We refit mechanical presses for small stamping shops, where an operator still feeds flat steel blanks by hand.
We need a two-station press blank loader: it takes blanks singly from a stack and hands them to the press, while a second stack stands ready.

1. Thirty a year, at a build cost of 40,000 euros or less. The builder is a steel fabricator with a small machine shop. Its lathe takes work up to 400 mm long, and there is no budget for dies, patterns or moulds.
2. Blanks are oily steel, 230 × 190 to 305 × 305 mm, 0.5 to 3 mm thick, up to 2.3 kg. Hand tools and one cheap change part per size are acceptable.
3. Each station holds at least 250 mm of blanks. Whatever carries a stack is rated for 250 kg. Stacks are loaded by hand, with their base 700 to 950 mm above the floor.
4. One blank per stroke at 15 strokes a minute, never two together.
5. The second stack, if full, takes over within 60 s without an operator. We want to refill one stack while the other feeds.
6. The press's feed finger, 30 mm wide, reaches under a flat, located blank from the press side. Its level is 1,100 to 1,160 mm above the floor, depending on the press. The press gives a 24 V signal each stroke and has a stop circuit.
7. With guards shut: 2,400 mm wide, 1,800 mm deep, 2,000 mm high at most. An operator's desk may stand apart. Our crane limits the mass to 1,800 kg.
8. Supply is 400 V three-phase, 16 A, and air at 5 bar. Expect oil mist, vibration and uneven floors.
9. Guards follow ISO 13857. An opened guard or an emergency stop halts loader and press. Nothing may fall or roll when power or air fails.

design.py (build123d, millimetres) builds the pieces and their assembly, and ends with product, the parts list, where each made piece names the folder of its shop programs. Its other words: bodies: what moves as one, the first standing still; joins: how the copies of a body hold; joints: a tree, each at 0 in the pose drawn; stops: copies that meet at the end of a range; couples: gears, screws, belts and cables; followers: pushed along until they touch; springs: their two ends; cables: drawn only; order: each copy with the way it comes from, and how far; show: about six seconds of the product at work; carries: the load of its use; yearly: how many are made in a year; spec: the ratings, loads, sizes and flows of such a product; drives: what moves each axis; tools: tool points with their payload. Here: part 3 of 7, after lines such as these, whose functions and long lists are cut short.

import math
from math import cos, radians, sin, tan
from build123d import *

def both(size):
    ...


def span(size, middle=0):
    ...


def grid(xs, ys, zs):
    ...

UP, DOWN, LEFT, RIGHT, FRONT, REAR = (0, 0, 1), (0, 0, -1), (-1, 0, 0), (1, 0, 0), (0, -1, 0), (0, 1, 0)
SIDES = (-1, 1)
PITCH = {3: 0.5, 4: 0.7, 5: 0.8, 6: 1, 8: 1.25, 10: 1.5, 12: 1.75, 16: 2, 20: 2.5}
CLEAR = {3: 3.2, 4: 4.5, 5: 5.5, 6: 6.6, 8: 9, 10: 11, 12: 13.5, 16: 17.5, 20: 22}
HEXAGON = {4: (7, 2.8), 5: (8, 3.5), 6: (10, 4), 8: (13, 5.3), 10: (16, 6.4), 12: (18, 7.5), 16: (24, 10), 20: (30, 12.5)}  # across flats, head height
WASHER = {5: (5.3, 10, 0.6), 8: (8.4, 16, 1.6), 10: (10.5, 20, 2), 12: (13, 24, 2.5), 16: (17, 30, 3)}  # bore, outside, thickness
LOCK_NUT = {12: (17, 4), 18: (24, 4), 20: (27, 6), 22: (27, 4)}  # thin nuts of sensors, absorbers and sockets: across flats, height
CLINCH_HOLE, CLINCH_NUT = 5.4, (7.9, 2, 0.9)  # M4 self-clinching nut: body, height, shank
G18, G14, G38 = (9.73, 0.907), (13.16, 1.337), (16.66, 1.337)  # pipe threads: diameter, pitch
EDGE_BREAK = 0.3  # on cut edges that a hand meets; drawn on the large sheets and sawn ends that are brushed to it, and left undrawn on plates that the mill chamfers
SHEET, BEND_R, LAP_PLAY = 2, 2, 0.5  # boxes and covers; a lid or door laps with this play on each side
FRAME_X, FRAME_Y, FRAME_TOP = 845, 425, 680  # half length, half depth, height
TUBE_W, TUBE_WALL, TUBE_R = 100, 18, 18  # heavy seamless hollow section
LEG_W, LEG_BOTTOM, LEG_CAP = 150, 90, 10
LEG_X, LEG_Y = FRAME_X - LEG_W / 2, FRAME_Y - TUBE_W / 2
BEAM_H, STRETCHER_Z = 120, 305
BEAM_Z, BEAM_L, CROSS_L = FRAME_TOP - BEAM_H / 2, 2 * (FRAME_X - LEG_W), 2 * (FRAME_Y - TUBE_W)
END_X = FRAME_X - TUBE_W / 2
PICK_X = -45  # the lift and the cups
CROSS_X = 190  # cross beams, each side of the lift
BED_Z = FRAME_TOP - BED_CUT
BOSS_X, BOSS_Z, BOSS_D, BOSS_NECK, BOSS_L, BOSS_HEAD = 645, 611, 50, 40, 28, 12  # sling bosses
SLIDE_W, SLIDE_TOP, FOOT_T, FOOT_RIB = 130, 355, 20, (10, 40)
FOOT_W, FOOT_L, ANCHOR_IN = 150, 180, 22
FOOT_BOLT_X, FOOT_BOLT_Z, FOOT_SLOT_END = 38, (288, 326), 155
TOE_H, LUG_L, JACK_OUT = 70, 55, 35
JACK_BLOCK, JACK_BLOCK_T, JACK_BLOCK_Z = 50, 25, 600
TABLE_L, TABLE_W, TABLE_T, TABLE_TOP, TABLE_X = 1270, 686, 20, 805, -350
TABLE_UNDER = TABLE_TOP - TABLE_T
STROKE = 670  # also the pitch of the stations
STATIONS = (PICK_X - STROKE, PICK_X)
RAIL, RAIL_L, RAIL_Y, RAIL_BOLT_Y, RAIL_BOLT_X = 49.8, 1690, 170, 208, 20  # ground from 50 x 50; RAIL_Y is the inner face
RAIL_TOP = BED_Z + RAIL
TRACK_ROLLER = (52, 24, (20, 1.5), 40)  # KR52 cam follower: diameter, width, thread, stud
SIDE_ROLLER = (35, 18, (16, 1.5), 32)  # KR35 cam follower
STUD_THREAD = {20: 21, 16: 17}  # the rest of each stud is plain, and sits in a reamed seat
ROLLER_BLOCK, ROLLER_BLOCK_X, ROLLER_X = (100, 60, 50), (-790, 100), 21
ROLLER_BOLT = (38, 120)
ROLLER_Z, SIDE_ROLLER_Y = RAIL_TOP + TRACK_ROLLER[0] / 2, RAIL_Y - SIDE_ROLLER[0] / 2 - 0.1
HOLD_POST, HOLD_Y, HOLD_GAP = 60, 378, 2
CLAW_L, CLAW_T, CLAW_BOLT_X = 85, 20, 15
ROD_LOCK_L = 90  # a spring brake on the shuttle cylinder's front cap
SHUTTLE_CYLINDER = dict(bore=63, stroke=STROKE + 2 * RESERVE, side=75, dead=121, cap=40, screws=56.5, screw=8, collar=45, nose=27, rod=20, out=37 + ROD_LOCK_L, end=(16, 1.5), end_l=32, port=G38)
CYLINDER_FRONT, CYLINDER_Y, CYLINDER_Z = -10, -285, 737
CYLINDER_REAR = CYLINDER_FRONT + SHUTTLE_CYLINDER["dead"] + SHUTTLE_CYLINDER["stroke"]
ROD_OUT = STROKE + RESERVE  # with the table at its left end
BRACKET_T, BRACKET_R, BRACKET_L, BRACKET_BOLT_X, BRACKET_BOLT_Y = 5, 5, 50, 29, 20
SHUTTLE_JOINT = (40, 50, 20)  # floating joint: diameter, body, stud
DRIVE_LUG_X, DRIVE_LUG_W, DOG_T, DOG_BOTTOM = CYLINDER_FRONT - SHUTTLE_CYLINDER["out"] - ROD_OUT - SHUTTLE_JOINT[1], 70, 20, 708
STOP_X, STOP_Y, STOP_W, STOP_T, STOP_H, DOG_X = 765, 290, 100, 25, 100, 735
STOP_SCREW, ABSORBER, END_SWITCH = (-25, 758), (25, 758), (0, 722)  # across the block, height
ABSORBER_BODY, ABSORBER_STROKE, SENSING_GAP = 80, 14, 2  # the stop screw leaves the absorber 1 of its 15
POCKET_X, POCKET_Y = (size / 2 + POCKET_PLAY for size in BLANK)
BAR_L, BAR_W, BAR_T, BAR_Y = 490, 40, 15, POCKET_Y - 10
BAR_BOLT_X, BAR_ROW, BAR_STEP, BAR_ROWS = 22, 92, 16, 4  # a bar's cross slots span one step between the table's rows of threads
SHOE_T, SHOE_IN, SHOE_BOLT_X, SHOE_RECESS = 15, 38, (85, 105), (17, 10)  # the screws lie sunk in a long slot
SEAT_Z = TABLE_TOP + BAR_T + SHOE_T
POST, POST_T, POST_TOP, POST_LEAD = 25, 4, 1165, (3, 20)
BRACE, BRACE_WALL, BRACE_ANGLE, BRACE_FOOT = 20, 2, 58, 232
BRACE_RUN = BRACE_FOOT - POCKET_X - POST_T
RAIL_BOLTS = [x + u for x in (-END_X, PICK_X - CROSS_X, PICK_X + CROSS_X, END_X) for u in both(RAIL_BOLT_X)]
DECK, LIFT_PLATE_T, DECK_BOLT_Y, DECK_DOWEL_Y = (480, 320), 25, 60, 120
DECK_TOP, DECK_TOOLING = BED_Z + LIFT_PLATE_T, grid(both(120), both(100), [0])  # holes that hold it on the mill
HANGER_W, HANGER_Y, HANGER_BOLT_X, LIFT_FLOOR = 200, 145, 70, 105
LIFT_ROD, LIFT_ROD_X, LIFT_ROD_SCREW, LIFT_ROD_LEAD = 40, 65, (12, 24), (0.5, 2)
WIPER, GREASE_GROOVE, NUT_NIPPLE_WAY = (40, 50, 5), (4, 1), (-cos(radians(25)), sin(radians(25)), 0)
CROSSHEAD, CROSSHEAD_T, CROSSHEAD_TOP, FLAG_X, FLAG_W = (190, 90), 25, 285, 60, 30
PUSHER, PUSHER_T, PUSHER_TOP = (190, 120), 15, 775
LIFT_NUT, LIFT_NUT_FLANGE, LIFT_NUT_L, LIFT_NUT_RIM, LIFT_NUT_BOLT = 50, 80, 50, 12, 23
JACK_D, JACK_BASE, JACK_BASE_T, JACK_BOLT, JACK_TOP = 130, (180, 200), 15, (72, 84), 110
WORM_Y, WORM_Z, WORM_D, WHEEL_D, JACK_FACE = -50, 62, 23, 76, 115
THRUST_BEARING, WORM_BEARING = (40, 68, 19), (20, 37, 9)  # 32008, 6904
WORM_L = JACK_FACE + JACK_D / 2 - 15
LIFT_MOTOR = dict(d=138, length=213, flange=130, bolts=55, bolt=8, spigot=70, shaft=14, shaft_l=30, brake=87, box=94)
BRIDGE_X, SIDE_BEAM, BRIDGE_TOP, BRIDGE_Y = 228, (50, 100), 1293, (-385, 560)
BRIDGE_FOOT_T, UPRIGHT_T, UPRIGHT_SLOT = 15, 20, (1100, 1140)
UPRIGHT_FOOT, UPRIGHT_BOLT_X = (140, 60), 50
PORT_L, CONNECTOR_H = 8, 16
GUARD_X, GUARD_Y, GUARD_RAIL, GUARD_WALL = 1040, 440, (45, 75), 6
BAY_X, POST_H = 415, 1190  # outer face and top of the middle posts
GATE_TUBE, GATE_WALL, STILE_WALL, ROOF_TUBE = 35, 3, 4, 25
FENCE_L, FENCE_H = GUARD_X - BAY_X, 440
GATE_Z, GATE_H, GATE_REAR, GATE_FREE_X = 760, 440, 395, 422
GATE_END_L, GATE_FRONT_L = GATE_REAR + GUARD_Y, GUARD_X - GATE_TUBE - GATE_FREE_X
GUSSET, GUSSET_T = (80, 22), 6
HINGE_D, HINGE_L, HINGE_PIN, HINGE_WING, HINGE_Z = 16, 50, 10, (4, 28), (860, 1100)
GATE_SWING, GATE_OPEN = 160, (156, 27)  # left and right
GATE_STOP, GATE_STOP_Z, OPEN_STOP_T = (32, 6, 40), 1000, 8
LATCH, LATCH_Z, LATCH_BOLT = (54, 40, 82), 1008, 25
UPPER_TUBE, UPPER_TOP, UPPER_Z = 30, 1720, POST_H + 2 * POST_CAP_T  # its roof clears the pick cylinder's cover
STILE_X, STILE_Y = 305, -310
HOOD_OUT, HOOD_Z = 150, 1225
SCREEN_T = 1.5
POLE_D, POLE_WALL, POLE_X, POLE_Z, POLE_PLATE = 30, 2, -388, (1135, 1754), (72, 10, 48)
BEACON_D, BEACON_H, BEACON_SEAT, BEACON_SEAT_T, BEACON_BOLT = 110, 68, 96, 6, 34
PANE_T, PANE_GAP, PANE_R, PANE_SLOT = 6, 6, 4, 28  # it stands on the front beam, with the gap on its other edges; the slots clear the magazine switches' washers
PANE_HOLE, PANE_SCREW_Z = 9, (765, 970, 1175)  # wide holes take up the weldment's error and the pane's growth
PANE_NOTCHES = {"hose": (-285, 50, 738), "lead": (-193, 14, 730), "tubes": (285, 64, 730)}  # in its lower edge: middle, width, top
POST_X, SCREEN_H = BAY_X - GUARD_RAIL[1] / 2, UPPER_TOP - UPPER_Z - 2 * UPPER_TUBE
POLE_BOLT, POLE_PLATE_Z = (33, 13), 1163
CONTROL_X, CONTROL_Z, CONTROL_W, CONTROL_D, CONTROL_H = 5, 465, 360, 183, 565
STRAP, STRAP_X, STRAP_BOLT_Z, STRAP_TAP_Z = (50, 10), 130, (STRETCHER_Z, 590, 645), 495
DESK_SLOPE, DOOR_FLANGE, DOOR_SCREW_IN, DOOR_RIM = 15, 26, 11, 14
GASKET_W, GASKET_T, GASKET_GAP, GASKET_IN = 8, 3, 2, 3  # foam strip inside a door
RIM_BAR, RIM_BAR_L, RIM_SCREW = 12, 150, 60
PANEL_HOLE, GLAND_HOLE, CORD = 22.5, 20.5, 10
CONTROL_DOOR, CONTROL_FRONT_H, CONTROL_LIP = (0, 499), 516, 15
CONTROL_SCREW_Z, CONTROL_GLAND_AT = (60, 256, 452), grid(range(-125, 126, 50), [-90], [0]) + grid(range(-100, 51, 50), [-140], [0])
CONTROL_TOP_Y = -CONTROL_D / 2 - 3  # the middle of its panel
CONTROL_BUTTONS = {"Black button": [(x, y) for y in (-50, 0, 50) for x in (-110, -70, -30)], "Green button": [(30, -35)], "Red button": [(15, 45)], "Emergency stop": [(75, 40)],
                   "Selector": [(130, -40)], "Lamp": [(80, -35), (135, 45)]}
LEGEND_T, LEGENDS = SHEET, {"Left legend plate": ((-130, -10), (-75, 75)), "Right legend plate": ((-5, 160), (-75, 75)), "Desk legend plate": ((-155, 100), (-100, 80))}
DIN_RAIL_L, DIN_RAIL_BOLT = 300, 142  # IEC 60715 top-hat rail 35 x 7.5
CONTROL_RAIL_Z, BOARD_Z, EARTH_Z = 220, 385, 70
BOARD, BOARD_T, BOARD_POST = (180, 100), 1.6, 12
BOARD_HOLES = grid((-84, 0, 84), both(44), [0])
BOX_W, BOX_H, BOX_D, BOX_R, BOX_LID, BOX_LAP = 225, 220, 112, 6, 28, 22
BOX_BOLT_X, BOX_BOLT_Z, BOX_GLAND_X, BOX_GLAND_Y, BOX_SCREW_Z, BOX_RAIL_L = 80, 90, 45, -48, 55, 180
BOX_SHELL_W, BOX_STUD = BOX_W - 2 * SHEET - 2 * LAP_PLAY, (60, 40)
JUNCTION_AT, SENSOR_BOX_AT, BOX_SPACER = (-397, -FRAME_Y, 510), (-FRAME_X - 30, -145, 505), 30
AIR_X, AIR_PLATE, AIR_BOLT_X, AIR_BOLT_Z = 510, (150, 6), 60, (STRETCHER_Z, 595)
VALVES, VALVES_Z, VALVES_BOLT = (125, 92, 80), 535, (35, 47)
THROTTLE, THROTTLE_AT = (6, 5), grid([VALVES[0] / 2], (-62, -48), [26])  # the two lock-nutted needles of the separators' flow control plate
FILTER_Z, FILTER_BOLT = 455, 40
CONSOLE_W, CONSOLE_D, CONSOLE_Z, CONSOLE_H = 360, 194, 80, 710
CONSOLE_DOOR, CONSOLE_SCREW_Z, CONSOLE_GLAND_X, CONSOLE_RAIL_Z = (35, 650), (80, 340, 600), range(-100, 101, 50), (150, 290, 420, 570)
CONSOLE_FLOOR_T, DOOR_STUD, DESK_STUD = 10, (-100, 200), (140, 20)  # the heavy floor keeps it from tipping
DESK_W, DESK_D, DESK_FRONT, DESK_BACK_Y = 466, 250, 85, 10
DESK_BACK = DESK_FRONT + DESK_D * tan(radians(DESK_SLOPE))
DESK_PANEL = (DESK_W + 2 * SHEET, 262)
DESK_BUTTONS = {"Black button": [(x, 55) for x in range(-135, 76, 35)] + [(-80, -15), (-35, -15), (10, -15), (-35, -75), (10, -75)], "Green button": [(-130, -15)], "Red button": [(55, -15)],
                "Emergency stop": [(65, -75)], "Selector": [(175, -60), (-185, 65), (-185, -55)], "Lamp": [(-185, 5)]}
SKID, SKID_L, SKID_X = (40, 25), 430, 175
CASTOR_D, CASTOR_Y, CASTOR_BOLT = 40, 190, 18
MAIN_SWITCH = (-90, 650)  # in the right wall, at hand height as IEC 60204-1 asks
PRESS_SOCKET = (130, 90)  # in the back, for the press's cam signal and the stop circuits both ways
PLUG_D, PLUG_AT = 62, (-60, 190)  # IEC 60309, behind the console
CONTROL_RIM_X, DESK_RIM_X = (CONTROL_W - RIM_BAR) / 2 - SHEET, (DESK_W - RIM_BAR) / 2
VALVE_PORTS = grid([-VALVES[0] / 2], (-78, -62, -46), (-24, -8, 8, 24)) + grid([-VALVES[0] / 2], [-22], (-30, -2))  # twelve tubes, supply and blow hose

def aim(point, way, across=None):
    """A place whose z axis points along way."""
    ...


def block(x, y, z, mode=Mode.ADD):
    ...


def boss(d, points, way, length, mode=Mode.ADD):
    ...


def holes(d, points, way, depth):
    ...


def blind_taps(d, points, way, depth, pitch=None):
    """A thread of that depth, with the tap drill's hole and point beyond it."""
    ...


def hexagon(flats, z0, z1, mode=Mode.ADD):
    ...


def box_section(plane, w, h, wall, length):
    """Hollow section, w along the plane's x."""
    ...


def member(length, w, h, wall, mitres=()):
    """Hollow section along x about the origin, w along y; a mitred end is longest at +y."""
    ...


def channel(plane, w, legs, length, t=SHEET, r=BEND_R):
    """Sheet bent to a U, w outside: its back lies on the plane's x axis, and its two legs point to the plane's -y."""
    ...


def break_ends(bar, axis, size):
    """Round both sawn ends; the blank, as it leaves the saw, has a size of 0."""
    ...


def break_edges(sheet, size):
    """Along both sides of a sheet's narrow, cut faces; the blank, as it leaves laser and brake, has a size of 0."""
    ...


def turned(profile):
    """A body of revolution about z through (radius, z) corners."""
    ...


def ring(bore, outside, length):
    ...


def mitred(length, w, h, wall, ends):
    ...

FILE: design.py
def make_fence_rail():
    return mitred(FENCE_L, GATE_TUBE, GATE_TUBE, GATE_WALL, SIDES)


def make_fence_stile():
    return mitred(FENCE_H, GATE_TUBE, GATE_TUBE, GATE_WALL, SIDES)


def make_gate_end_rail():
    return mitred(GATE_END_L, GATE_TUBE, GATE_TUBE, GATE_WALL, SIDES)


def make_gate_front_rail():
    return mitred(GATE_FRONT_L, GATE_TUBE, GATE_TUBE, GATE_WALL, [1])


def make_roof_rear_bar():
    return mitred(GATE_FRONT_L, ROOF_TUBE, ROOF_TUBE, GATE_WALL, [1])


def make_roof_side_bar():
    return mitred(GATE_END_L - GATE_TUBE, ROOF_TUBE, ROOF_TUBE, GATE_WALL, [1])


def make_roof_gusset():
    with BuildPart() as gusset:
        with BuildSketch():
            Polygon((0, 0), (GUSSET[0], 0), (GUSSET[0], GUSSET[1] - 8), (GUSSET[0] - 8, GUSSET[1]), (0, GUSSET[1]), align=None)
        extrude(amount=GUSSET_T / 2, both=True)
    return gusset.part


def rectangle(w, h):
    return [(i * w / 2, j * h / 2) for i, j in ((-1, -1), (1, -1), (1, 1), (-1, 1))]


def wire_screen(w, h, corner=False):
    """A panel about the origin, drawn without its openings; a corner is the half that lies above its falling diagonal."""
    with BuildPart() as panel:
        face = Face(Wire.make_polygon(rectangle(w, h)[corner:]))
        extrude(face, amount=SCREEN_T, dir=UP)
    return panel.part


def hinge_half(side, pin):
    """A weld-on knuckle over z = 0 or under it, with its wing toward that side along y."""
    z = (-HINGE_L, 0) if pin else (0, HINGE_L)
    with BuildPart() as half:
        boss(HINGE_D, [(0, 0, z[0])], UP, HINGE_L)
        block((-HINGE_D / 2, HINGE_WING[0] - HINGE_D / 2), (0, side * HINGE_WING[1]), (z[0] + 1, z[1] - 1))
        if pin:
            boss(HINGE_PIN, [ORIGIN], UP, 30)
            chamfer(half.edges().group_by(Axis.Z)[-1], 1)
        else:
            holes(HINGE_PIN + 0.2, [ORIGIN], UP, 32)
    return half.part


def make_gate_stop():
    with BuildPart() as stop:
        block((0, GATE_STOP[0]), span(GATE_STOP[1]), span(GATE_STOP[2]))
    return stop.part


def make_open_stop():
    """About the hinge's pin: its slanted edge meets the open gate."""
    swing, r = radians(GATE_SWING), HINGE_D / 2
    edge = [(-r * cos(swing) + k * sin(swing), -r * sin(swing) - k * cos(swing)) for k in (20, 42)]
    with BuildPart() as stop:
        with BuildSketch():
            Polygon((-r, edge[0][1]), *edge, (-r, edge[1][1]), align=None)
        extrude(amount=OPEN_STOP_T / 2, both=True)
    return stop.part


def make_guard_switch():
    width, deep, high = LATCH
    with BuildPart() as switch:
        block(span(width), (-deep, 0), span(high - 2 * BEND_R))
        holes(CLEAR[5], grid([0], [0], both(LATCH_BOLT)), FRONT, deep)
    return switch.part


def make_switch_cover():
    width, deep, high = LATCH
    with BuildPart() as cover:
        channel(Plane(origin=(1 - width / 2, -deep - SHEET, 0), x_dir=UP, z_dir=RIGHT), high + 2 * SHEET, (deep, deep), width - 2)
        holes(CLEAR[5], grid([0], [-deep], both(LATCH_BOLT)), FRONT, SHEET)
    return cover.part


def make_gate_stile():
    with BuildPart() as stile:
        member(GATE_H, GATE_TUBE, GATE_TUBE, STILE_WALL, SIDES)
        holes(4, grid(both(LATCH_BOLT), [0], [GATE_TUBE / 2]), DOWN, STILE_WALL)
    return stile.part


def make_switch_key():
    """Its armature, toward +y, lies against the side of the switch when the gate is shut."""
    reach = GATE_FREE_X + GATE_TUBE / 2 - POST_X - LATCH[0] / 2 - 0.1
    with BuildPart() as key:
        block(span(2 * LATCH_BOLT + 14), span(20), (0, 10))
        block(span(36), (0, reach), (2, 27))
        holes(CLEAR[4], grid(both(LATCH_BOLT), [0], [0]), UP, 10)
    return key.part


def make_upper_post():
    return mitred(UPPER_TOP - UPPER_Z, UPPER_TUBE, UPPER_TUBE, GATE_WALL, [1])


def make_upper_side_rail():
    return mitred(2 * GUARD_Y, UPPER_TUBE, UPPER_TUBE, GATE_WALL, SIDES)


def make_upper_cross_rail():
    return mitred(2 * (BAY_X - UPPER_TUBE), UPPER_TUBE, UPPER_TUBE, GATE_WALL, [])


def make_upper_low_rail():
    return mitred(2 * (GUARD_Y - UPPER_TUBE), UPPER_TUBE, UPPER_TUBE, GATE_WALL, [])


def make_upper_stile():
    return mitred(SCREEN_H, UPPER_TUBE, UPPER_TUBE, GATE_WALL, [])


def make_hood_lid(edge_break=EDGE_BREAK):
    with BuildPart() as lid:
        block((-HOOD_OUT, 0), (0, GUARD_Y - STILE_Y), (0, SHEET))
        break_edges(lid, edge_break)
    return lid.part


def make_front_pane():
    """Its back lies on y = 0, and its origin on the floor."""
    feet = [(x, UPRIGHT_FOOT[0] + 2 * PANE_GAP, FRAME_TOP + BRIDGE_FOOT_T + PANE_GAP) for x in both(BRIDGE_X)]
    hold_down = (PICK_X, HOLD_POST + 2 * PANE_GAP, TABLE_TOP + HOLD_GAP + CLAW_T + PANE_GAP)
    with BuildPart() as pane:
        with BuildSketch(Plane.XZ) as outline:
            with Locations((0, FRAME_TOP)):
                Rectangle(2 * (BAY_X - GUARD_RAIL[1] - PANE_GAP), UPPER_Z - FRAME_TOP - PANE_GAP, align=(Align.CENTER, Align.MIN))
            for x, width, top in (*feet, hold_down, *PANE_NOTCHES.values()):
                with Locations((x, top)):
                    Rectangle(width, top - FRAME_TOP, align=(Align.CENTER, Align.MAX), mode=Mode.SUBTRACT)
            fillet(outline.vertices(), PANE_R)
            with Locations(*[(x, sum(UPRIGHT_SLOT) / 2) for x in both(BRIDGE_X)]):
                SlotCenterToCenter(UPRIGHT_SLOT[1] - UPRIGHT_SLOT[0], PANE_SLOT, rotation=90, mode=Mode.SUBTRACT)
        extrude(amount=PANE_T)
        holes(PANE_HOLE, grid(both(BRIDGE_X), [0], PANE_SCREW_Z), FRONT, PANE_T)
    return pane.part


def make_beacon_pole():
    return ring(POLE_D - 2 * POLE_WALL, POLE_D, POLE_Z[1] - POLE_Z[0])


def make_pole_plate():
    width, t, high = POLE_PLATE
    with BuildPart() as plate:
        block((-width / 2 + 9, width / 2 + 9), (-t, 0), span(high))
        holes(CLEAR[6], grid([POLE_BOLT[0]], [0], both(POLE_BOLT[1])), FRONT, t)
    return plate.part


def make_beacon_post():
    with BuildPart() as post:
        box_section(Plane.XY, GUARD_RAIL[1], GUARD_RAIL[0], GUARD_WALL, POST_H - FRAME_TOP)
        holes(5, grid([0], [-GUARD_RAIL[0] / 2], span(2 * LATCH_BOLT, LATCH_Z - FRAME_TOP)), REAR, GUARD_WALL)
        holes(6, grid([POLE_X + POLE_BOLT[0] + POST_X], [-GUARD_RAIL[0] / 2], span(2 * POLE_BOLT[1], POLE_PLATE_Z - FRAME_TOP)), REAR, GUARD_WALL)
    return post.part


def make_beacon_seat():
    with BuildPart() as seat:
        boss(BEACON_SEAT, [ORIGIN], UP, BEACON_SEAT_T)
        holes(POLE_D - 2 * POLE_WALL, [ORIGIN], UP, BEACON_SEAT_T)
        holes(CLEAR[5], grid(both(BEACON_BOLT), [0], [0]), UP, BEACON_SEAT_T)
    return seat.part


def make_beacon_base():
    with BuildPart() as base:
        boss(BEACON_D - 6, [ORIGIN], UP, 12)
        boss(30, [ORIGIN], UP, 50)  # the lamp
        holes(12, [ORIGIN], UP, 12)
        holes(5, grid(both(BEACON_BOLT), [0], [0]), UP, 11)
    return base.part


def make_beacon_lens():
    with BuildPart() as lens:
        boss(BEACON_D, [(0, 0, 8)], UP, BEACON_H - 4)
        fillet(lens.edges().group_by(Axis.Z)[-1], 6)
        holes(BEACON_D - 6, [ORIGIN], UP, BEACON_H - 2)
    return lens.part


# Control box, junction boxes and console

def make_box_strap(edge_break=EDGE_BREAK):
    with BuildPart() as strap:
        block(span(STRAP[0]), (-STRAP[1], 0), (STRETCHER_Z - 45, FRAME_TOP - 10))
        break_ends(strap, Axis.Z, edge_break)
        holes(CLEAR[8], grid([0], [0], STRAP_BOLT_Z), FRONT, STRAP[1])
        holes(8, [(0, 0, STRAP_TAP_Z)], FRONT, STRAP[1])
    return strap.part

def make_control_shell(edge_break=EDGE_BREAK):
    """Its origin lies in the middle of the back's lower edge."""
    level = SHEET + BEND_R + 2
    with BuildPart() as shell:
        channel(Plane.XY, CONTROL_W, (CONTROL_D,) * 2, CONTROL_H)
        split(bisect_by=Plane(origin=(0, -level, CONTROL_H), z_dir=(0, sin(radians(DESK_SLOPE)), -cos(radians(DESK_SLOPE)))), keep=Keep.TOP)
        break_edges(shell, edge_break)
        holes(CLEAR[8], grid(both(STRAP_X), [0], [z - CONTROL_Z for z in (STRAP_TAP_Z, *STRAP_BOLT_Z[1:])]), FRONT, SHEET)
        holes(CLEAR[4], grid(both(DIN_RAIL_BOLT), [0], [CONTROL_RAIL_Z]) + [(x, 0, BOARD_Z + y) for x, y, _ in BOARD_HOLES], FRONT, SHEET)
        holes(CLINCH_HOLE, grid([-CONTROL_W / 2], [DOOR_SCREW_IN - CONTROL_D], CONTROL_SCREW_Z), RIGHT, CONTROL_W)
        holes(CLEAR[5], [(0, 0, EARTH_Z)], FRONT, SHEET)  # earth
    return shell.part


def floor_plate(width, deep, t, hole, glands):
    with BuildPart() as plate:
        with BuildSketch():
            with Locations((0, -SHEET)):
                inside = Rectangle(width - 2 * SHEET, deep - SHEET, align=(Align.CENTER, Align.MAX))
            fillet(inside.vertices().group_by(Axis.Y)[-1], BEND_R)
        extrude(amount=t)
        holes(hole, glands, UP, t)
    return plate.part


def front_frame(width, high, z, edge_break):
    """It closes a shell's front, round the opening of a door between those heights."""
    with BuildPart() as front:
        with BuildSketch(Plane.XZ):
            with Locations((0, high / 2)):
                Rectangle(width - 2 * SHEET, high)
            with Locations((0, sum(z) / 2)):
                RectangleRounded(width - 2 * DOOR_RIM, z[1] - z[0] - 2 * DOOR_RIM, 8, mode=Mode.SUBTRACT)
        extrude(amount=SHEET)
        break_edges(front, edge_break)
    return front.part


def door(width, deep, z, screws, edge_break):
    """It laps over the sides of a shell of that width and depth."""
    with BuildPart() as part:
        channel(Plane(origin=(0, -deep - 2 * SHEET - GASKET_GAP, z[1]), x_dir=RIGHT, z_dir=DOWN), width + 2 * (SHEET + LAP_PLAY), (DOOR_FLANGE,) * 2, z[1] - z[0])
        break_edges(part, edge_break)
        holes(CLEAR[4], grid([-width], [DOOR_SCREW_IN - deep], screws), RIGHT, 2 * width)
    return part.part


def gasket(width, deep, z):
    """On the inside of that door, drawn as thick as it is bought."""
    w, h = width - 2 * GASKET_IN, z[1] - z[0] - 2 * GASKET_IN
    with BuildPart() as strip:
        with BuildSketch(Plane.XZ.offset(deep + SHEET + GASKET_GAP)):
            with Locations((0, sum(z) / 2)):
                Rectangle(w, h)
                Rectangle(w - 2 * GASKET_W, h - 2 * GASKET_W, mode=Mode.SUBTRACT)
        extrude(amount=-GASKET_T)
    return strip.part


def panel_holes(buttons, bars):
    holes(PANEL_HOLE, [(x, y, 0) for points in buttons.values() for x, y in points], UP, SHEET)
    holes(CLEAR[4], grid(both(bars), both(RIM_SCREW), [0]), UP, SHEET)


def covers(name, x, y):
    (left, right), (front, rear) = LEGENDS[name]
    return left < x < right and front < y < rear


def legend_plate(name, buttons):
    """It lies on a panel, clamped by the controls that go through it."""
    xs, ys = LEGENDS[name]
    with BuildPart() as plate:
        with BuildSketch():
            with Locations((xs[0], ys[0])):
                RectangleRounded(xs[1] - xs[0], ys[1] - ys[0], 3, align=Align.MIN)
        extrude(amount=LEGEND_T)
        holes(PANEL_HOLE, [(x, y, 0) for points in buttons.values() for x, y in points if covers(name, x, y)], UP, LEGEND_T)
    return plate.part


def make_left_legend_plate():
    return legend_plate("Left legend plate", CONTROL_BUTTONS)


def make_right_legend_plate():
    return legend_plate("Right legend plate", CONTROL_BUTTONS)


def make_desk_legend_plate():
    return legend_plate("Desk legend plate", DESK_BUTTONS)


def make_control_floor():
    return floor_plate(CONTROL_W, CONTROL_D, SHEET, GLAND_HOLE, CONTROL_GLAND_AT)


def make_control_front(edge_break=EDGE_BREAK):
    return front_frame(CONTROL_W, CONTROL_FRONT_H, CONTROL_DOOR, edge_break)


def make_control_door(edge_break=EDGE_BREAK):
    return door(CONTROL_W, CONTROL_D, CONTROL_DOOR, CONTROL_SCREW_Z, edge_break)


def make_control_panel(edge_break=EDGE_BREAK):
    """Its lips hang plumb over the box's front and back."""
    slope = radians(DESK_SLOPE)
    front, rear = -CONTROL_D - SHEET - LAP_PLAY - CONTROL_TOP_Y, LAP_PLAY - CONTROL_TOP_Y
    ends = [u * tan(slope) - CONTROL_LIP for u in (front, rear)]
    with BuildPart() as panel:
        with BuildSketch(Plane(origin=(-CONTROL_W / 2, 0, 0), x_dir=(0, cos(slope), -sin(slope)), z_dir=RIGHT)):
            for t, mode in ((SHEET, Mode.ADD), (0, Mode.SUBTRACT)):
                with BuildSketch(mode=mode) as outline:
                    Polygon((front - t, -100), (rear + t, -100), *[(u, u * tan(slope) + t / cos(slope)) for u in (rear + t, front - t)], align=None)
                    fillet(outline.vertices().sort_by(Axis.Y)[2:], BEND_R + t)
            for u, end in zip((front, rear), ends):
                with Locations((u, end)):
                    Rectangle(4 * SHEET, 200, align=(Align.CENTER, Align.MAX), mode=Mode.SUBTRACT)
        extrude(amount=CONTROL_W)
        break_edges(panel, edge_break)
        panel_holes(CONTROL_BUTTONS, CONTROL_RIM_X)
    return panel.part


def make_rim_bar():
    with BuildPart() as bar:
        block(span(RIM_BAR), span(RIM_BAR_L), (-RIM_BAR, 0))
        holes(4, grid([0], both(RIM_SCREW), [0]), DOWN, RIM_BAR)
    return bar.part


def make_box_half():
    """The upper half of the wall; the box's back lies on y = 0."""
    with BuildPart() as half:
        channel(Plane(origin=(0, 0, BOX_H / 2), x_dir=RIGHT, z_dir=FRONT), BOX_SHELL_W, (BOX_H / 2,) * 2, BOX_D, r=BOX_R)
        holes(GLAND_HOLE, grid(both(BOX_GLAND_X), [BOX_GLAND_Y], [BOX_H / 2]), DOWN, SHEET)
        holes(CLINCH_HOLE, grid([-BOX_W], [DOOR_SCREW_IN - BOX_D], [BOX_SCREW_Z]), RIGHT, 2 * BOX_W)
    return half.part


def make_box_back():
    with BuildPart() as back:
        with BuildSketch(Plane.XZ):
            RectangleRounded(BOX_SHELL_W - 2 * SHEET, BOX_H - 2 * SHEET, BOX_R)
        extrude(amount=SHEET)
        holes(CLEAR[6], grid(both(BOX_BOLT_X), [0], [BOX_BOLT_Z]), FRONT, SHEET)
        holes(CLEAR[4], grid(both(BOX_RAIL_L / 2 - 8), [0], [-BOX_BOLT_Z / 3]), FRONT, SHEET)
    return back.part


def make_lid_half():
    with BuildPart() as half:
        channel(Plane(origin=(0, BOX_LAP - BOX_D, BOX_H / 2 + SHEET + LAP_PLAY), x_dir=RIGHT, z_dir=FRONT), BOX_W, (BOX_H / 2 + SHEET + LAP_PLAY,) * 2, BOX_LID, r=BOX_R + SHEET)
        holes(CLEAR[4], grid([-BOX_W], [DOOR_SCREW_IN - BOX_D], [BOX_SCREW_Z]), RIGHT, 2 * BOX_W)
    return half.part


def make_lid_face():
    with BuildPart() as face:
        with BuildSketch(Plane.XZ):
            RectangleRounded(BOX_W - SHEET, BOX_H + SHEET + 2 * LAP_PLAY, BOX_R + 1.5 * SHEET)
        extrude(amount=SHEET)
    return face.part


def make_box_spacer():
    with BuildPart() as spacer:
        block(span(2 * BOX_BOLT_X + 40), (0, BOX_SPACER), (-45, 15))
        holes(6, grid(both(BOX_BOLT_X), [0], [0]), REAR, BOX_SPACER)
    return spacer.part


def make_air_plate():
    with BuildPart() as plate:
        block(span(AIR_PLATE[0] + 10), (-AIR_PLATE[1], 0), (AIR_BOLT_Z[0] - 20, AIR_BOLT_Z[1] + 15))
        holes(CLEAR[8], grid(both(AIR_BOLT_X), [0], AIR_BOLT_Z), FRONT, AIR_PLATE[1])
        holes(5, grid(both(VALVES_BOLT[0]), [0], [VALVES_Z + VALVES_BOLT[1]]) + grid(both(FILTER_BOLT), [0], [FILTER_Z + 22]), FRONT, AIR_PLATE[1])
    return plate.part


def make_valve_manifold():
    """Its back lies on y = 0; the tubes are at the left and the plug is at the right."""
    width, deep, high = VALVES
    with BuildPart() as manifold:
        block(span(width), (-deep, 0), span(high))
        chamfer(manifold.edges().filter_by(Axis.X).group_by(Axis.Y)[0], 10)
        block(both(VALVES_BOLT[0] + 7), (-5, 0), (0, VALVES_BOLT[1] + 7))
        with Locations(*[(x, -deep, 0) for x in range(-42, 43, 14)]):
            Box(1.5, 4, high, mode=Mode.SUBTRACT)  # between the eight valves
        boss(13, VALVE_PORTS[:-1], LEFT, PORT_L)
        boss(22, VALVE_PORTS[-1:], LEFT, PORT_L)
        boss(16, [(width / 2, -55, 0)], RIGHT, 14)
        boss(THROTTLE[0], THROTTLE_AT, RIGHT, THROTTLE[1])
        holes(CLEAR[5], grid(both(VALVES_BOLT[0]), [0], VALVES_BOLT[1:]), FRONT, 5)
    return manifold.part


def make_filter_regulator():
    with BuildPart() as unit:
        block(both(FILTER_BOLT + 8), (-4, 0), (0, 30))
        block(span(105, 10), (-72, -4), (-25, 12))
        boss(40, [(-15, -42, -25), (35, -42, -25)], DOWN, 62)  # bowls of filter and oiler
        boss(30, [(-15, -42, 12)], UP, 20)  # knob
        boss(42, [(30, -72, -6)], FRONT, 20)  # gauge
        holes(36, [(30, -92, -6)], REAR, 3)
        boss(18, [(62, -42, -6)], RIGHT, 18)  # G1/2 inlet
        boss(14, [(-42, -42, -6)], LEFT, 10)
        holes(CLEAR[5], grid(both(FILTER_BOLT), [0], [22]), FRONT, 4)
    return unit.part


def make_console_shell(edge_break=EDGE_BREAK):
    with BuildPart() as shell:
        channel(Plane.XY, CONSOLE_W, (CONSOLE_D,) * 2, CONSOLE_H)
        break_edges(shell, edge_break)
        holes(CLEAR[4], grid(both(DIN_RAIL_BOLT), [0], CONSOLE_RAIL_Z), FRONT, SHEET)
        holes(PANEL_HOLE, [(CONSOLE_W / 2, *MAIN_SWITCH)], LEFT, SHEET)
        holes(PANEL_HOLE, [(PRESS_SOCKET[0], 0, PRESS_SOCKET[1])], FRONT, SHEET)
        holes(CLINCH_HOLE, grid([-CONSOLE_W / 2], [DOOR_SCREW_IN - CONSOLE_D], CONSOLE_SCREW_Z), RIGHT, CONSOLE_W)
        holes(CLEAR[5], [(0, 0, EARTH_Z)], FRONT, SHEET)  # earth
    return shell.part


def make_console_floor():
    return floor_plate(CONSOLE_W, CONSOLE_D, CONSOLE_FLOOR_T, 20, grid(CONSOLE_GLAND_X, [-CONSOLE_D / 2], [0]))


def make_console_front(edge_break=EDGE_BREAK):
    return front_frame(CONSOLE_W, CONSOLE_H, CONSOLE_DOOR, edge_break)


def make_console_door(edge_break=EDGE_BREAK):
    return door(CONSOLE_W, CONSOLE_D, CONSOLE_DOOR, CONSOLE_SCREW_Z, edge_break)


def make_desk_tray(edge_break=EDGE_BREAK):
    """Its origin lies under the middle of its back."""
    rise = SHEET * tan(radians(DESK_SLOPE))
    with BuildPart() as tray:
        channel(Plane(origin=(-DESK_W / 2, -DESK_D / 2, 0), x_dir=FRONT, z_dir=RIGHT), DESK_D, (DESK_BACK - rise, DESK_FRONT), DESK_W)
        with BuildSketch():
            with Locations((0, -DESK_BACK_Y - CONSOLE_D / 2)):
                RectangleRounded(CONSOLE_W - 60, CONSOLE_D - 60, 15)
        extrude(amount=SHEET, mode=Mode.SUBTRACT)
        break_edges(tray, edge_break)
    return tray.part


def make_desk_cheek():
    with BuildPart() as cheek:
        with BuildSketch(Plane.YZ.offset(-SHEET / 2)):
            outline = Polygon((-DESK_D, 0), (0, 0), (0, DESK_BACK), (-DESK_D, DESK_FRONT), align=None)
            fillet(outline.vertices().group_by(Axis.Y)[0], SHEET + BEND_R)
        extrude(amount=SHEET)
    return cheek.part


def make_desk_panel():
    with BuildPart() as panel:
        with BuildSketch():
            RectangleRounded(*DESK_PANEL, 2)
        extrude(amount=SHEET)
        panel_holes(DESK_BUTTONS, DESK_RIM_X)
    return panel.part


def make_skid(edge_break=EDGE_BREAK):
    with BuildPart() as skid:
        block(span(SKID_L), span(SKID[0]), span(SKID[1]))
        break_ends(skid, Axis.X, edge_break)
        blind_taps(4, grid([x + u for x in both(CASTOR_Y) for u in both(CASTOR_BOLT)], [0], [-SKID[1] / 2]), UP, 8)
    return skid.part


def make_castor_fork():
    axle = CASTOR_D / 2 + SKID[1] - CONSOLE_Z
    with BuildPart() as fork:
        block(span(50), span(36), (-2.5, 0))
        for y in both(16.5):
            block(span(26), span(3, y), (axle - 8, 0))
        boss(8, [(0, -18, axle)], REAR, 36)
        block((-13, 26), (18, 20), span(10, axle))  # lever of the wheel brake
        holes(CLEAR[4], grid(both(CASTOR_BOLT), [0], [0]), DOWN, 2.5)
    return fork.part


def make_castor_wheel():
    with BuildPart() as wheel:
        Cylinder(CASTOR_D / 2, 28)
        fillet(wheel.edges().filter_by(GeomType.CIRCLE), 4)
        Cylinder(4.1, 28, mode=Mode.SUBTRACT)
    return wheel.part


# Electrical parts

def operator(kind):
    """The front of a 22 mm panel control; the panel's face lies on z = 0."""
    with BuildPart() as part:
        boss(22, [ORIGIN], DOWN, 18)
        boss(29, [ORIGIN], UP, 8)
        if kind == "mushroom":
            turned([(0, 8), (9, 8), (9, 18), (20, 20), (20, 28), (14, 33), (0, 35)])
        elif kind == "knob":
            block(span(7), span(27), (8, 24))
        else:
            boss(22, [(0, 0, 8)], UP, 7)
            fillet(part.edges().group_by(Axis.Z)[-1], 5 if kind == "lens" else 1.5)
    return part.part


def make_contact_block():
    """It screws onto the operator from under the panel."""
    with BuildPart() as contacts:
        boss(28, [ORIGIN], DOWN, 8)
        block(span(29), span(36), (-44, -8))
        holes(22, [ORIGIN], DOWN, 17)
    return contacts.part


def din_rail(length):
    """Along x, its back on z = 0."""
    with BuildPart() as rail:
        block(span(length), span(27), (0, 7.5))
        block(span(length), span(35), (6.5, 7.5))
        block(span(length), span(25), (1, 7.5), Mode.SUBTRACT)
        holes(CLEAR[4], grid(both(length / 2 - 8), [0], [0]), UP, 1)
    return rail.part


def rail_device(width, high, deep, poles):
    """It clips on a top-hat rail at the origin, with a row of terminals at top and bottom."""
    with BuildPart() as device:
        block(span(width), span(high), (4, 0.65 * deep))
        block(span(width), span(high / 2), (4, deep))
        block(span(width), span(34), (4, 7.5), Mode.SUBTRACT)
        block(span(width), span(35), (6.5, 7.5), Mode.SUBTRACT)
        holes(4, grid([(k - (poles - 1) / 2) * width / poles for k in range(poles)], both(0.38 * high), [0.65 * deep]), DOWN, 4)
    return device.part


def make_gland():
    """It seats on z = 0, its thread toward -z."""
    with BuildPart() as gland:
        boss(20, [ORIGIN], DOWN, 10)
        hexagon(24, 0, 5)
        boss(20, [ORIGIN], UP, 22)
        hexagon(24, 9, 18)
        holes(CORD + 0.2, [(0, 0, 22)], DOWN, 32)
    return gland.part


def make_gland_nut():
    with BuildPart() as nut:
        hexagon(26, -6, 0)
        holes(20, [ORIGIN], DOWN, 6)
    return nut.part


def make_mains_plug():
    """The cord leaves at z = 0."""
    with BuildPart() as plug:
        turned([(0, 0), (16, 0), (PLUG_D / 2, 35), (PLUG_D / 2, 92), (28, 92), (28, 128), (25, 128), (25, 94), (0, 94)])
        with Locations((0, 0, 94)):
            with PolarLocations(13, 5):
                Cylinder(2.5, 30, align=(Align.CENTER, Align.CENTER, Align.MIN))
    return plug.part


def make_press_socket():
    with BuildPart() as part:
        boss(22, [ORIGIN], DOWN, 18)
        boss(29, [ORIGIN], UP, 3)
        boss(22, [ORIGIN], UP, 14)
        holes(17, [(0, 0, 14)], DOWN, 10)
    return part.part


def make_board_post():
    with BuildPart() as post:
        hexagon(7, 0, BOARD_POST)
        holes(4, [ORIGIN], UP, BOARD_POST)
    return post.part


def make_driver_board():
    with BuildPart() as board:
        with BuildSketch():
            Rectangle(*BOARD)
            with Locations(*BOARD_HOLES):
                Circle(4.3 / 2, mode=Mode.SUBTRACT)
        extrude(amount=BOARD_T)
    return board.part


# What each piece is made of, and where its copies lie
STEEL, SHEET_STEEL, C45, SHAFT_STEEL = "mild steel S235", "steel DC01", "steel C45", "hardened shaft steel"
ALUMINIUM, BRONZE, POLYCARBONATE = "aluminium 6061-T6", "phosphor bronze", "PC"
GREY, YELLOW, ORANGE, BLUE, BEIGE = "#a9b2b8 paint", "#e6c335 paint", "#c4641f paint", "#3f6aa5 paint", "#cbc7bd paint"
BLACKENED, BRIGHT, ZINC, BLACK = "blackened steel", "steel", "zinc steel", "black plastic"
PIECES, PLACES = {}, {}


def made(name, material, finish, places, folder=None, **more):
    PIECES[name] = {"folder": folder or name.lower().replace(" ", "_").replace("-", "_"), "material": material, "finish": finish, **more}
    PLACES[name] = places


def bought(name, what, places, material=None, finish=None, grams=None, **more):
    PIECES[name] = {key: value for key, value in dict(bought=what, material=material, finish=finish, grams=grams, **more).items() if value}
    PLACES[name] = places


def at(x, y, z, turn=0):
    return Location((x, y, z), (0, 0, turn))


def spots(points):
    return [at(*p) for p in points]


def heads(points, way):
    return [aim(p, way) for p in points]


def on(frames, places):
    return [frame * place for frame in frames for place in places]


def laid(point, along, out):
    """A member's place: its length along one direction, its long side toward the other."""
    return aim(point, Vector(along).cross(Vector(out)), along)


def thread(size, point, way, length, male=False):
    d, pitch = size if isinstance(size, tuple) else (size, PITCH[size])
    return {"male": male, "d": d, "pitch": pitch, "from": list(point), "to": list(Vector(point) + Vector(way) * length)}


ORIGIN = (0, 0, 0)


LEGS = [at(s * LEG_X, e * LEG_Y, 0, 90 + 90 * e) for e in SIDES for s in SIDES]
LEG_FACES = on(LEGS, [at(0, -TUBE_W / 2, 0)])
made("Leg", STEEL, GREY, LEGS)
made("Leg cap", STEEL, GREY, on(LEGS, [at(0, 0, FRAME_TOP - LEG_CAP)]))
made("Front beam", STEEL, GREY, [at(0, -LEG_Y, BEAM_Z)])
made("Rear beam", STEEL, GREY, [at(0, LEG_Y, BEAM_Z, 180)])
made("End beam", STEEL, GREY, [at(s * END_X, 0, BEAM_Z, 90 * s) for s in SIDES])
made("Cross beam", STEEL, GREY, [at(PICK_X + s * CROSS_X, 0, BEAM_Z, 90 * s) for s in SIDES])
made("Front stretcher", STEEL, GREY, [at(0, -LEG_Y, STRETCHER_Z)])
made("Rear stretcher", STEEL, GREY, [at(0, LEG_Y, STRETCHER_Z)])
made("End stretcher", STEEL, GREY, [at(s * END_X, 0, STRETCHER_Z, 90) for s in SIDES])
made("Sling boss", STEEL, GREY, [aim((s * BOSS_X, e * FRAME_Y, BOSS_Z), (0, e, 0)) for e in SIDES for s in SIDES])
made("Jack block", STEEL, GREY, on(LEG_FACES, [at(0, 0, JACK_BLOCK_Z)]))
made("Foot slide", STEEL, GREY, LEG_FACES)
made("Foot plate", STEEL, GREY, on(LEG_FACES, [at(0, TUBE_W - FOOT_L / 2, 0)]))
made("Foot toe", STEEL, GREY, on(LEG_FACES, [at(0, -FOOT_T, FOOT_T)]))
made("Foot lug", STEEL, GREY, on(LEG_FACES, [at(0, 0, SLIDE_TOP)]))
made("Foot rib", STEEL, GREY, on(LEG_FACES, spots(grid(both((SLIDE_W + FOOT_RIB[0]) / 2), [0], [FOOT_T]))))
bought("Foot washer", "ISO7089 M16", on(LEG_FACES, heads(grid(both(FOOT_BOLT_X), [-FOOT_T], FOOT_BOLT_Z), FRONT)), finish=BLACKENED)
bought("Foot bolt", "ISO4017 M16x40", on(PLACES["Foot washer"], [at(0, 0, WASHER[16][2])]), finish=BLACKENED)
bought("Levelling screw", "ISO4017 M20x260", on(LEG_FACES, [at(0, -JACK_OUT, JACK_BLOCK_Z - HEXAGON[20][1])]), finish=BLACKENED)
bought("Levelling nut", "ISO4032 M20", on(LEG_FACES, [at(0, -JACK_OUT, SLIDE_TOP + FOOT_T)]), finish=BLACKENED)


def cylinder_threads(c):
    length = c["dead"] + c["stroke"]
    corners = both(c["screws"] / 2)
    return [*[thread(c["screw"], p, DOWN, 16) for p in grid(corners, corners, [0])], *[thread(c["screw"], p, UP, 16) for p in grid(corners, corners, [-length])],
            *[thread(c["port"], p, FRONT, 10) for p in cylinder_ports(c)]]


def cylinder_ports(c):
    return grid([0], [c["side"] / 2], [-c["cap"] / 2, c["cap"] / 2 - c["dead"] - c["stroke"]])


def air_cylinder(name, c, place, out, what, grams):
    bought(name, what, [place], "aluminium", "anodised aluminium", grams[0], threads=cylinder_threads(c))
    bought(name + " rod", what, [place * at(0, 0, out)], C45, "chrome", grams[1], threads=[thread(c["end"], (0, 0, c["out"]), UP, c["end_l"], True)])


def elbows(name, size, tube, places):
    bought(name, f"push-in elbow with flow control, {tube} mm tube", places, "brass", "nickel", 25, threads=[thread(size, ORIGIN, DOWN, 7, True)])


def lock_nuts(name, size, places):
    bought(name, f"thin lock nut M{size[0]} x {size[1]}", places, "brass", "nickel", size[0] // 2, threads=[thread(size, ORIGIN, UP, LOCK_NUT[size[0]][1])])


def sensors(name, what, d, length, places):
    bought(name, what, places, "brass", "nickel", 3 * d, threads=[thread((d, 1), ORIGIN, DOWN, length - 10, True)])


made("Rail", C45, BRIGHT, [at(0, -RAIL_Y, BED_Z)])
made("Rear rail", C45, BRIGHT, [at(0, RAIL_Y, BED_Z)])
bought("Rail screw", "ISO4762 M8x65", spots(grid(RAIL_BOLTS, both(RAIL_BOLT_Y), [RAIL_TOP])))
bought("Rail dowel", "ISO2338 10x60", spots(grid(both(END_X), both(RAIL_BOLT_Y), [RAIL_TOP - 60])))
made("Table", STEEL, "#6f6a62 paint", [at(TABLE_X, 0, TABLE_UNDER)])
made("Drive lug", STEEL, "#3a3a3a paint", [at(DRIVE_LUG_X, CYLINDER_Y, CYLINDER_Z)])
made("Stop dog", STEEL, "#3a3a3a paint", [at(x, STOP_Y, TABLE_UNDER) for x in (DOG_T / 2 - DOG_X, DOG_X - STROKE - DOG_T / 2)])
made("Stop block", STEEL, GREY, [at(s * (STOP_X + STOP_T / 2), STOP_Y, FRAME_TOP) for s in SIDES],
     threads=[thread(size, (-STOP_T / 2, y, z - FRAME_TOP), RIGHT, STOP_T) for size, (y, z) in ((16, STOP_SCREW), ((20, 1.5), ABSORBER), ((12, 1), END_SWITCH))])
bought("Stop screw", "ISO4017 M16x80", [aim((s * (DOG_X + 80), STOP_Y + STOP_SCREW[0], STOP_SCREW[1]), (s, 0, 0)) for s in SIDES])
bought("Stop nut", "ISO4032 M16", [aim((s * (STOP_X + STOP_T), STOP_Y + STOP_SCREW[0], STOP_SCREW[1]), (s, 0, 0)) for s in SIDES])
ABSORBERS = [aim((s * (DOG_X + 10), STOP_Y + ABSORBER[0], ABSORBER[1]), (-s, 0, 0)) for s in SIDES]
SHOCK = "hydraulic shock absorber M20 x 1.5, 15 mm stroke, 58 J, spring return"
bought("Absorber body", SHOCK, ABSORBERS, "steel", BLACKENED, 150, threads=[thread((20, 1.5), ORIGIN, DOWN, ABSORBER_BODY, True)])
bought("Absorber plunger", SHOCK, [ABSORBERS[0], ABSORBERS[1] * at(0, 0, ABSORBER_STROKE)], "steel", "chrome", 20)
lock_nuts("Absorber nut", (20, 1.5), [aim((s * (STOP_X + STOP_T), STOP_Y + ABSORBER[0], ABSORBER[1]), (s, 0, 0)) for s in SIDES])
PROXIMITY = "inductive proximity switch M12 x 1, 24 V PNP, 4 mm, with plug"
sensors("Shuttle switch", PROXIMITY, 12, 70, [aim((s * (DOG_X + SENSING_GAP), STOP_Y + END_SWITCH[0], END_SWITCH[1]), (-s, 0, 0)) for s in SIDES])
made("Hold-down post", STEEL, GREY, [at(PICK_X, e * HOLD_Y, FRAME_TOP, 90 + 90 * e) for e in SIDES])
made("Hold-down claw", STEEL, BLACKENED, on(PLACES["Hold-down post"], [at(0, 0, TABLE_TOP + HOLD_GAP - FRAME_TOP)]))
bought("Claw screw", "ISO4762 M10x35", on(PLACES["Hold-down claw"], spots(grid(both(CLAW_BOLT_X), [0], [CLAW_T]))))
BLOCKS = [at(x, e * RAIL_Y, TABLE_UNDER, 90 - 90 * e) for e in SIDES for x in ROLLER_BLOCK_X]
made("Roller block", STEEL, BLACKENED, BLOCKS)
bought("Roller block screw", "ISO4762 M10x65", on(BLOCKS, heads(grid(both(ROLLER_BOLT[0]), [ROLLER_BOLT[1] - RAIL_Y], [-ROLLER_BLOCK[2]]), DOWN)))
for name, sizes, place, grams in (("Track roller", TRACK_ROLLER, aim((-ROLLER_X, 0, ROLLER_Z - TABLE_UNDER), REAR), 230),
                                  ("Side roller", SIDE_ROLLER, aim((ROLLER_X, SIDE_ROLLER_Y - RAIL_Y, -ROLLER_BLOCK[2]), DOWN), 85)):
    what = f"sealed needle cam follower KR{sizes[0]} PP"
    bought(name + " stud", what, on(BLOCKS, [place]), "bearing steel", BLACKENED, grams, threads=[thread(sizes[2], (0, 0, -sizes[3]), UP, STUD_THREAD[sizes[2][0]], True)])
    bought(name, what, on(BLOCKS, [place]), "bearing steel", "ground steel", grams)
SHUTTLE_AT = aim((CYLINDER_FRONT, CYLINDER_Y, CYLINDER_Z), LEFT, UP)
SHUTTLE = "ISO 15552 air cylinder 63 x 680, cushioned, 1870 N at 6 bar, with a spring-applied rod brake of 2200 N"
air_cylinder("Shuttle cylinder", SHUTTLE_CYLINDER, SHUTTLE_AT, ROD_OUT, SHUTTLE, (4000, 2300))
ROD_LOCK_PORT = (0, SHUTTLE_CYLINDER["side"] / 2, ROD_LOCK_L / 2)
bought("Rod lock", SHUTTLE, [SHUTTLE_AT], "aluminium", BLACK, 1900,
       threads=[thread(8, point, DOWN, 16) for point in grid(*[both(SHUTTLE_CYLINDER["screws"] / 2)] * 2, [ROD_LOCK_L])] + [thread(G18, ROD_LOCK_PORT, FRONT, 8)])
bought("Rod lock elbow", "push-in elbow, 6 mm tube", [SHUTTLE_AT * aim(ROD_LOCK_PORT, REAR, LEFT)], "brass", "nickel", 15, threads=[thread(G18, ORIGIN, DOWN, 7, True)])
elbows("Shuttle elbow", G38, 8, on([SHUTTLE_AT], [aim(p, REAR, way) for p, way in zip(cylinder_ports(SHUTTLE_CYLINDER), (LEFT, UP))]))
bought("Shuttle joint", "floating joint M16 x 1.5", [SHUTTLE_AT * at(0, 0, SHUTTLE_CYLINDER["out"] + ROD_OUT)], "steel", BLACKENED, 380,
       threads=[thread(SHUTTLE_CYLINDER["end"], ORIGIN, UP, 34), thread(SHUTTLE_CYLINDER["end"], (0, 0, SHUTTLE_JOINT[1]), UP, SHUTTLE_JOINT[2], True)])
BRACKETS = [at(CYLINDER_FRONT - ROD_LOCK_L, CYLINDER_Y, CYLINDER_Z, 180), at(CYLINDER_REAR, CYLINDER_Y, CYLINDER_Z)]
made("Cylinder bracket", STEEL, BLACKENED, BRACKETS)
made("Cylinder pad", STEEL, GREY, [at(CYLINDER_FRONT - ROD_LOCK_L - BRACKET_BOLT_X, -CROSS_L / 2, FRAME_TOP)])
bought("Shuttle cylinder screw", "ISO4762 M8x20", on(BRACKETS, heads(grid([BRACKET_T], *[both(SHUTTLE_CYLINDER["screws"] / 2)] * 2), RIGHT)))
bought("Bracket screw", "ISO4762 M8x20", on(BRACKETS, spots(grid([BRACKET_BOLT_X], both(BRACKET_BOLT_Y), [FRAME_TOP + BRACKET_T - CYLINDER_Z]))))
CORNERS = [(x, s, e) for x in STATIONS for e in SIDES for s in SIDES]
SHOES = [at(x, e * BAR_Y, SEAT_Z, 90 - 90 * s) for x, s, e in CORNERS]
made("Magazine bar", STEEL, BLUE, spots(grid(STATIONS, both(BAR_Y), [TABLE_TOP])))
bought("Bar washer", "ISO7089 M10", spots(grid([x + u for x in STATIONS for u in both(BAR_BOLT_X)], both(BAR_ROW), [TABLE_TOP + BAR_T])))
bought("Bar screw", "ISO4762 M10x35", on(PLACES["Bar washer"], [at(0, 0, WASHER[10][2])]))
made("Post shoe", STEEL, BLUE, SHOES)
made("Magazine post", STEEL, BLUE, [at(x + s * (POCKET_X + POST_T), e * (POCKET_Y + POST_T), SEAT_Z, {(-1, -1): 0, (1, -1): 90, (1, 1): 180, (-1, 1): 270}[s, e]) for x, s, e in CORNERS])
SLOPE = radians(BRACE_ANGLE)
made("Post brace", STEEL, BLUE, on(SHOES, [laid((BRACE_FOOT - BRACE_RUN / 2, 0, BRACE_RUN / 2 * tan(SLOPE)), (-cos(SLOPE), 0, sin(SLOPE)), (sin(SLOPE), 0, cos(SLOPE)))]))
bought("Shoe washer", "ISO7089 M8", on(SHOES, spots(grid(SHOE_BOLT_X, [0], [-SHOE_RECESS[1]]))))
bought("Magazine screw", "ISO4762 M8x20", on(PLACES["Shoe washer"], [at(0, 0, WASHER[8][2])]))
made("Stack plate", STEEL, BLUE, spots(grid(STATIONS, [0], [SEAT_Z])))


def brake_motor(name, what, place, grams):
    for part, material, finish, share in (("", "aluminium", "#5f7480 paint", 0.25), (" stator", "electrical steel", "copper", 0.43), (" rotor", "steel", BRIGHT, 0.2), (" brake", "steel", ZINC, 0.12)):
        bought(name + part, what, [place], material, finish, round(grams * share))


LIFT_AT = [at(PICK_X, 0, 0)]
JACK_AT = [at(PICK_X, 0, LIFT_FLOOR)]
made("Lift deck", STEEL, GREY, [at(PICK_X, 0, BED_Z)])
made("Lift hanger", STEEL, GREY, spots(grid([PICK_X], both(HANGER_Y), [LIFT_FLOOR])))
made("Lift floor", STEEL, GREY, JACK_AT)
bought("Deck screw", "ISO4762 M10x40", on(LIFT_AT, spots(grid(both(CROSS_X), both(DECK_BOLT_Y), [DECK_TOP]))))
bought("Deck dowel", "ISO2338 12x35", [at(PICK_X + s * CROSS_X, s * DECK_DOWEL_Y, DECK_TOP - 35) for s in SIDES])
bought("Hanger top screw", "ISO4017 M12x45", on(LIFT_AT, spots(grid(both(HANGER_BOLT_X), both(HANGER_Y), [DECK_TOP]))))
bought("Hanger foot screw", "ISO4017 M12x45", on(JACK_AT, heads(grid(both(HANGER_BOLT_X), both(HANGER_Y), [-LIFT_PLATE_T]), DOWN)))

made("Lift bush", BRONZE, "bronze", on(LIFT_AT, [aim((x, 0, BED_Z), DOWN, FRONT) for x in both(LIFT_ROD_X)]))
bought("Rod wiper", "rod wiper 40 x 50 x 5, NBR in a steel ring", on(LIFT_AT, spots(grid(both(LIFT_ROD_X), [0], [DECK_TOP - WIPER[2]]))), "rubber NBR", "black rubber", 9)
made("Lift rod", SHAFT_STEEL, "ground steel", on(LIFT_AT, spots(grid(both(LIFT_ROD_X), [0], [CROSSHEAD_TOP]))))
made("Crosshead", STEEL, BLACKENED, [at(PICK_X, 0, CROSSHEAD_TOP)])
made("Pusher", STEEL, BLACKENED, [at(PICK_X, 0, PUSHER_TOP)])
bought("Crosshead screw", "ISO4762 M12x40", on(LIFT_AT, heads(grid(both(LIFT_ROD_X), [0], [CROSSHEAD_TOP - CROSSHEAD_T]), DOWN)))
bought("Pusher screw", "ISO10642 M12x30", on(LIFT_AT, spots(grid(both(LIFT_ROD_X), [0], [PUSHER_TOP]))))
JACK = "worm screw jack 25 kN: gearbox 10:1 and lead screw Tr36 x 6 with travelling nut"
LIFT_MOTOR_AT = aim((PICK_X + JACK_FACE, WORM_Y, LIFT_FLOOR + WORM_Z), LEFT, UP)
bought("Jack housing", JACK, JACK_AT, "cast iron", "#5f7480 paint", 12000,
       threads=[thread(8, p, LEFT, 14) for p in grid([JACK_FACE], span(2 * LIFT_MOTOR["bolts"], WORM_Y), span(2 * LIFT_MOTOR["bolts"], WORM_Z))])
bought("Jack screw", JACK, JACK_AT, "steel", BRIGHT, 5200)
bought("Jack worm", JACK, [LIFT_MOTOR_AT * at(0, 0, 4)], "steel", BRIGHT, 480)
bought("Jack thrust bearing", JACK, on(JACK_AT, spots(grid([0], [0], [WORM_Z - 15 - THRUST_BEARING[2], WORM_Z + 15]))), "bearing steel", "ground steel", 270)
bought("Jack worm bearing", JACK, on(PLACES["Jack worm"], spots(grid([0], [0], [0, WORM_L - WORM_BEARING[2]]))), "bearing steel", "ground steel", 38)
bought("Jack seal", JACK, on(JACK_AT, [at(0, 0, JACK_TOP + 10)]), "rubber NBR", "black rubber", 11)
bought("Jack cap", "sealing end cap 47 x 7, NBR on a steel shell", JACK_AT, "rubber NBR", "black rubber", 18)
NUT_NIPPLE = Vector(NUT_NIPPLE_WAY) * LIFT_NUT_FLANGE / 2 + Vector(0, 0, -LIFT_NUT_RIM / 2)
bought("Lift nut", JACK, [at(PICK_X, 0, CROSSHEAD_TOP - CROSSHEAD_T)], "bronze", "bronze", 720,
       threads=[thread(6, p, DOWN, LIFT_NUT_RIM) for p in grid(both(LIFT_NUT_BOLT), both(LIFT_NUT_BOLT), [0])] + [thread(6, NUT_NIPPLE, -Vector(NUT_NIPPLE_WAY), 10)])
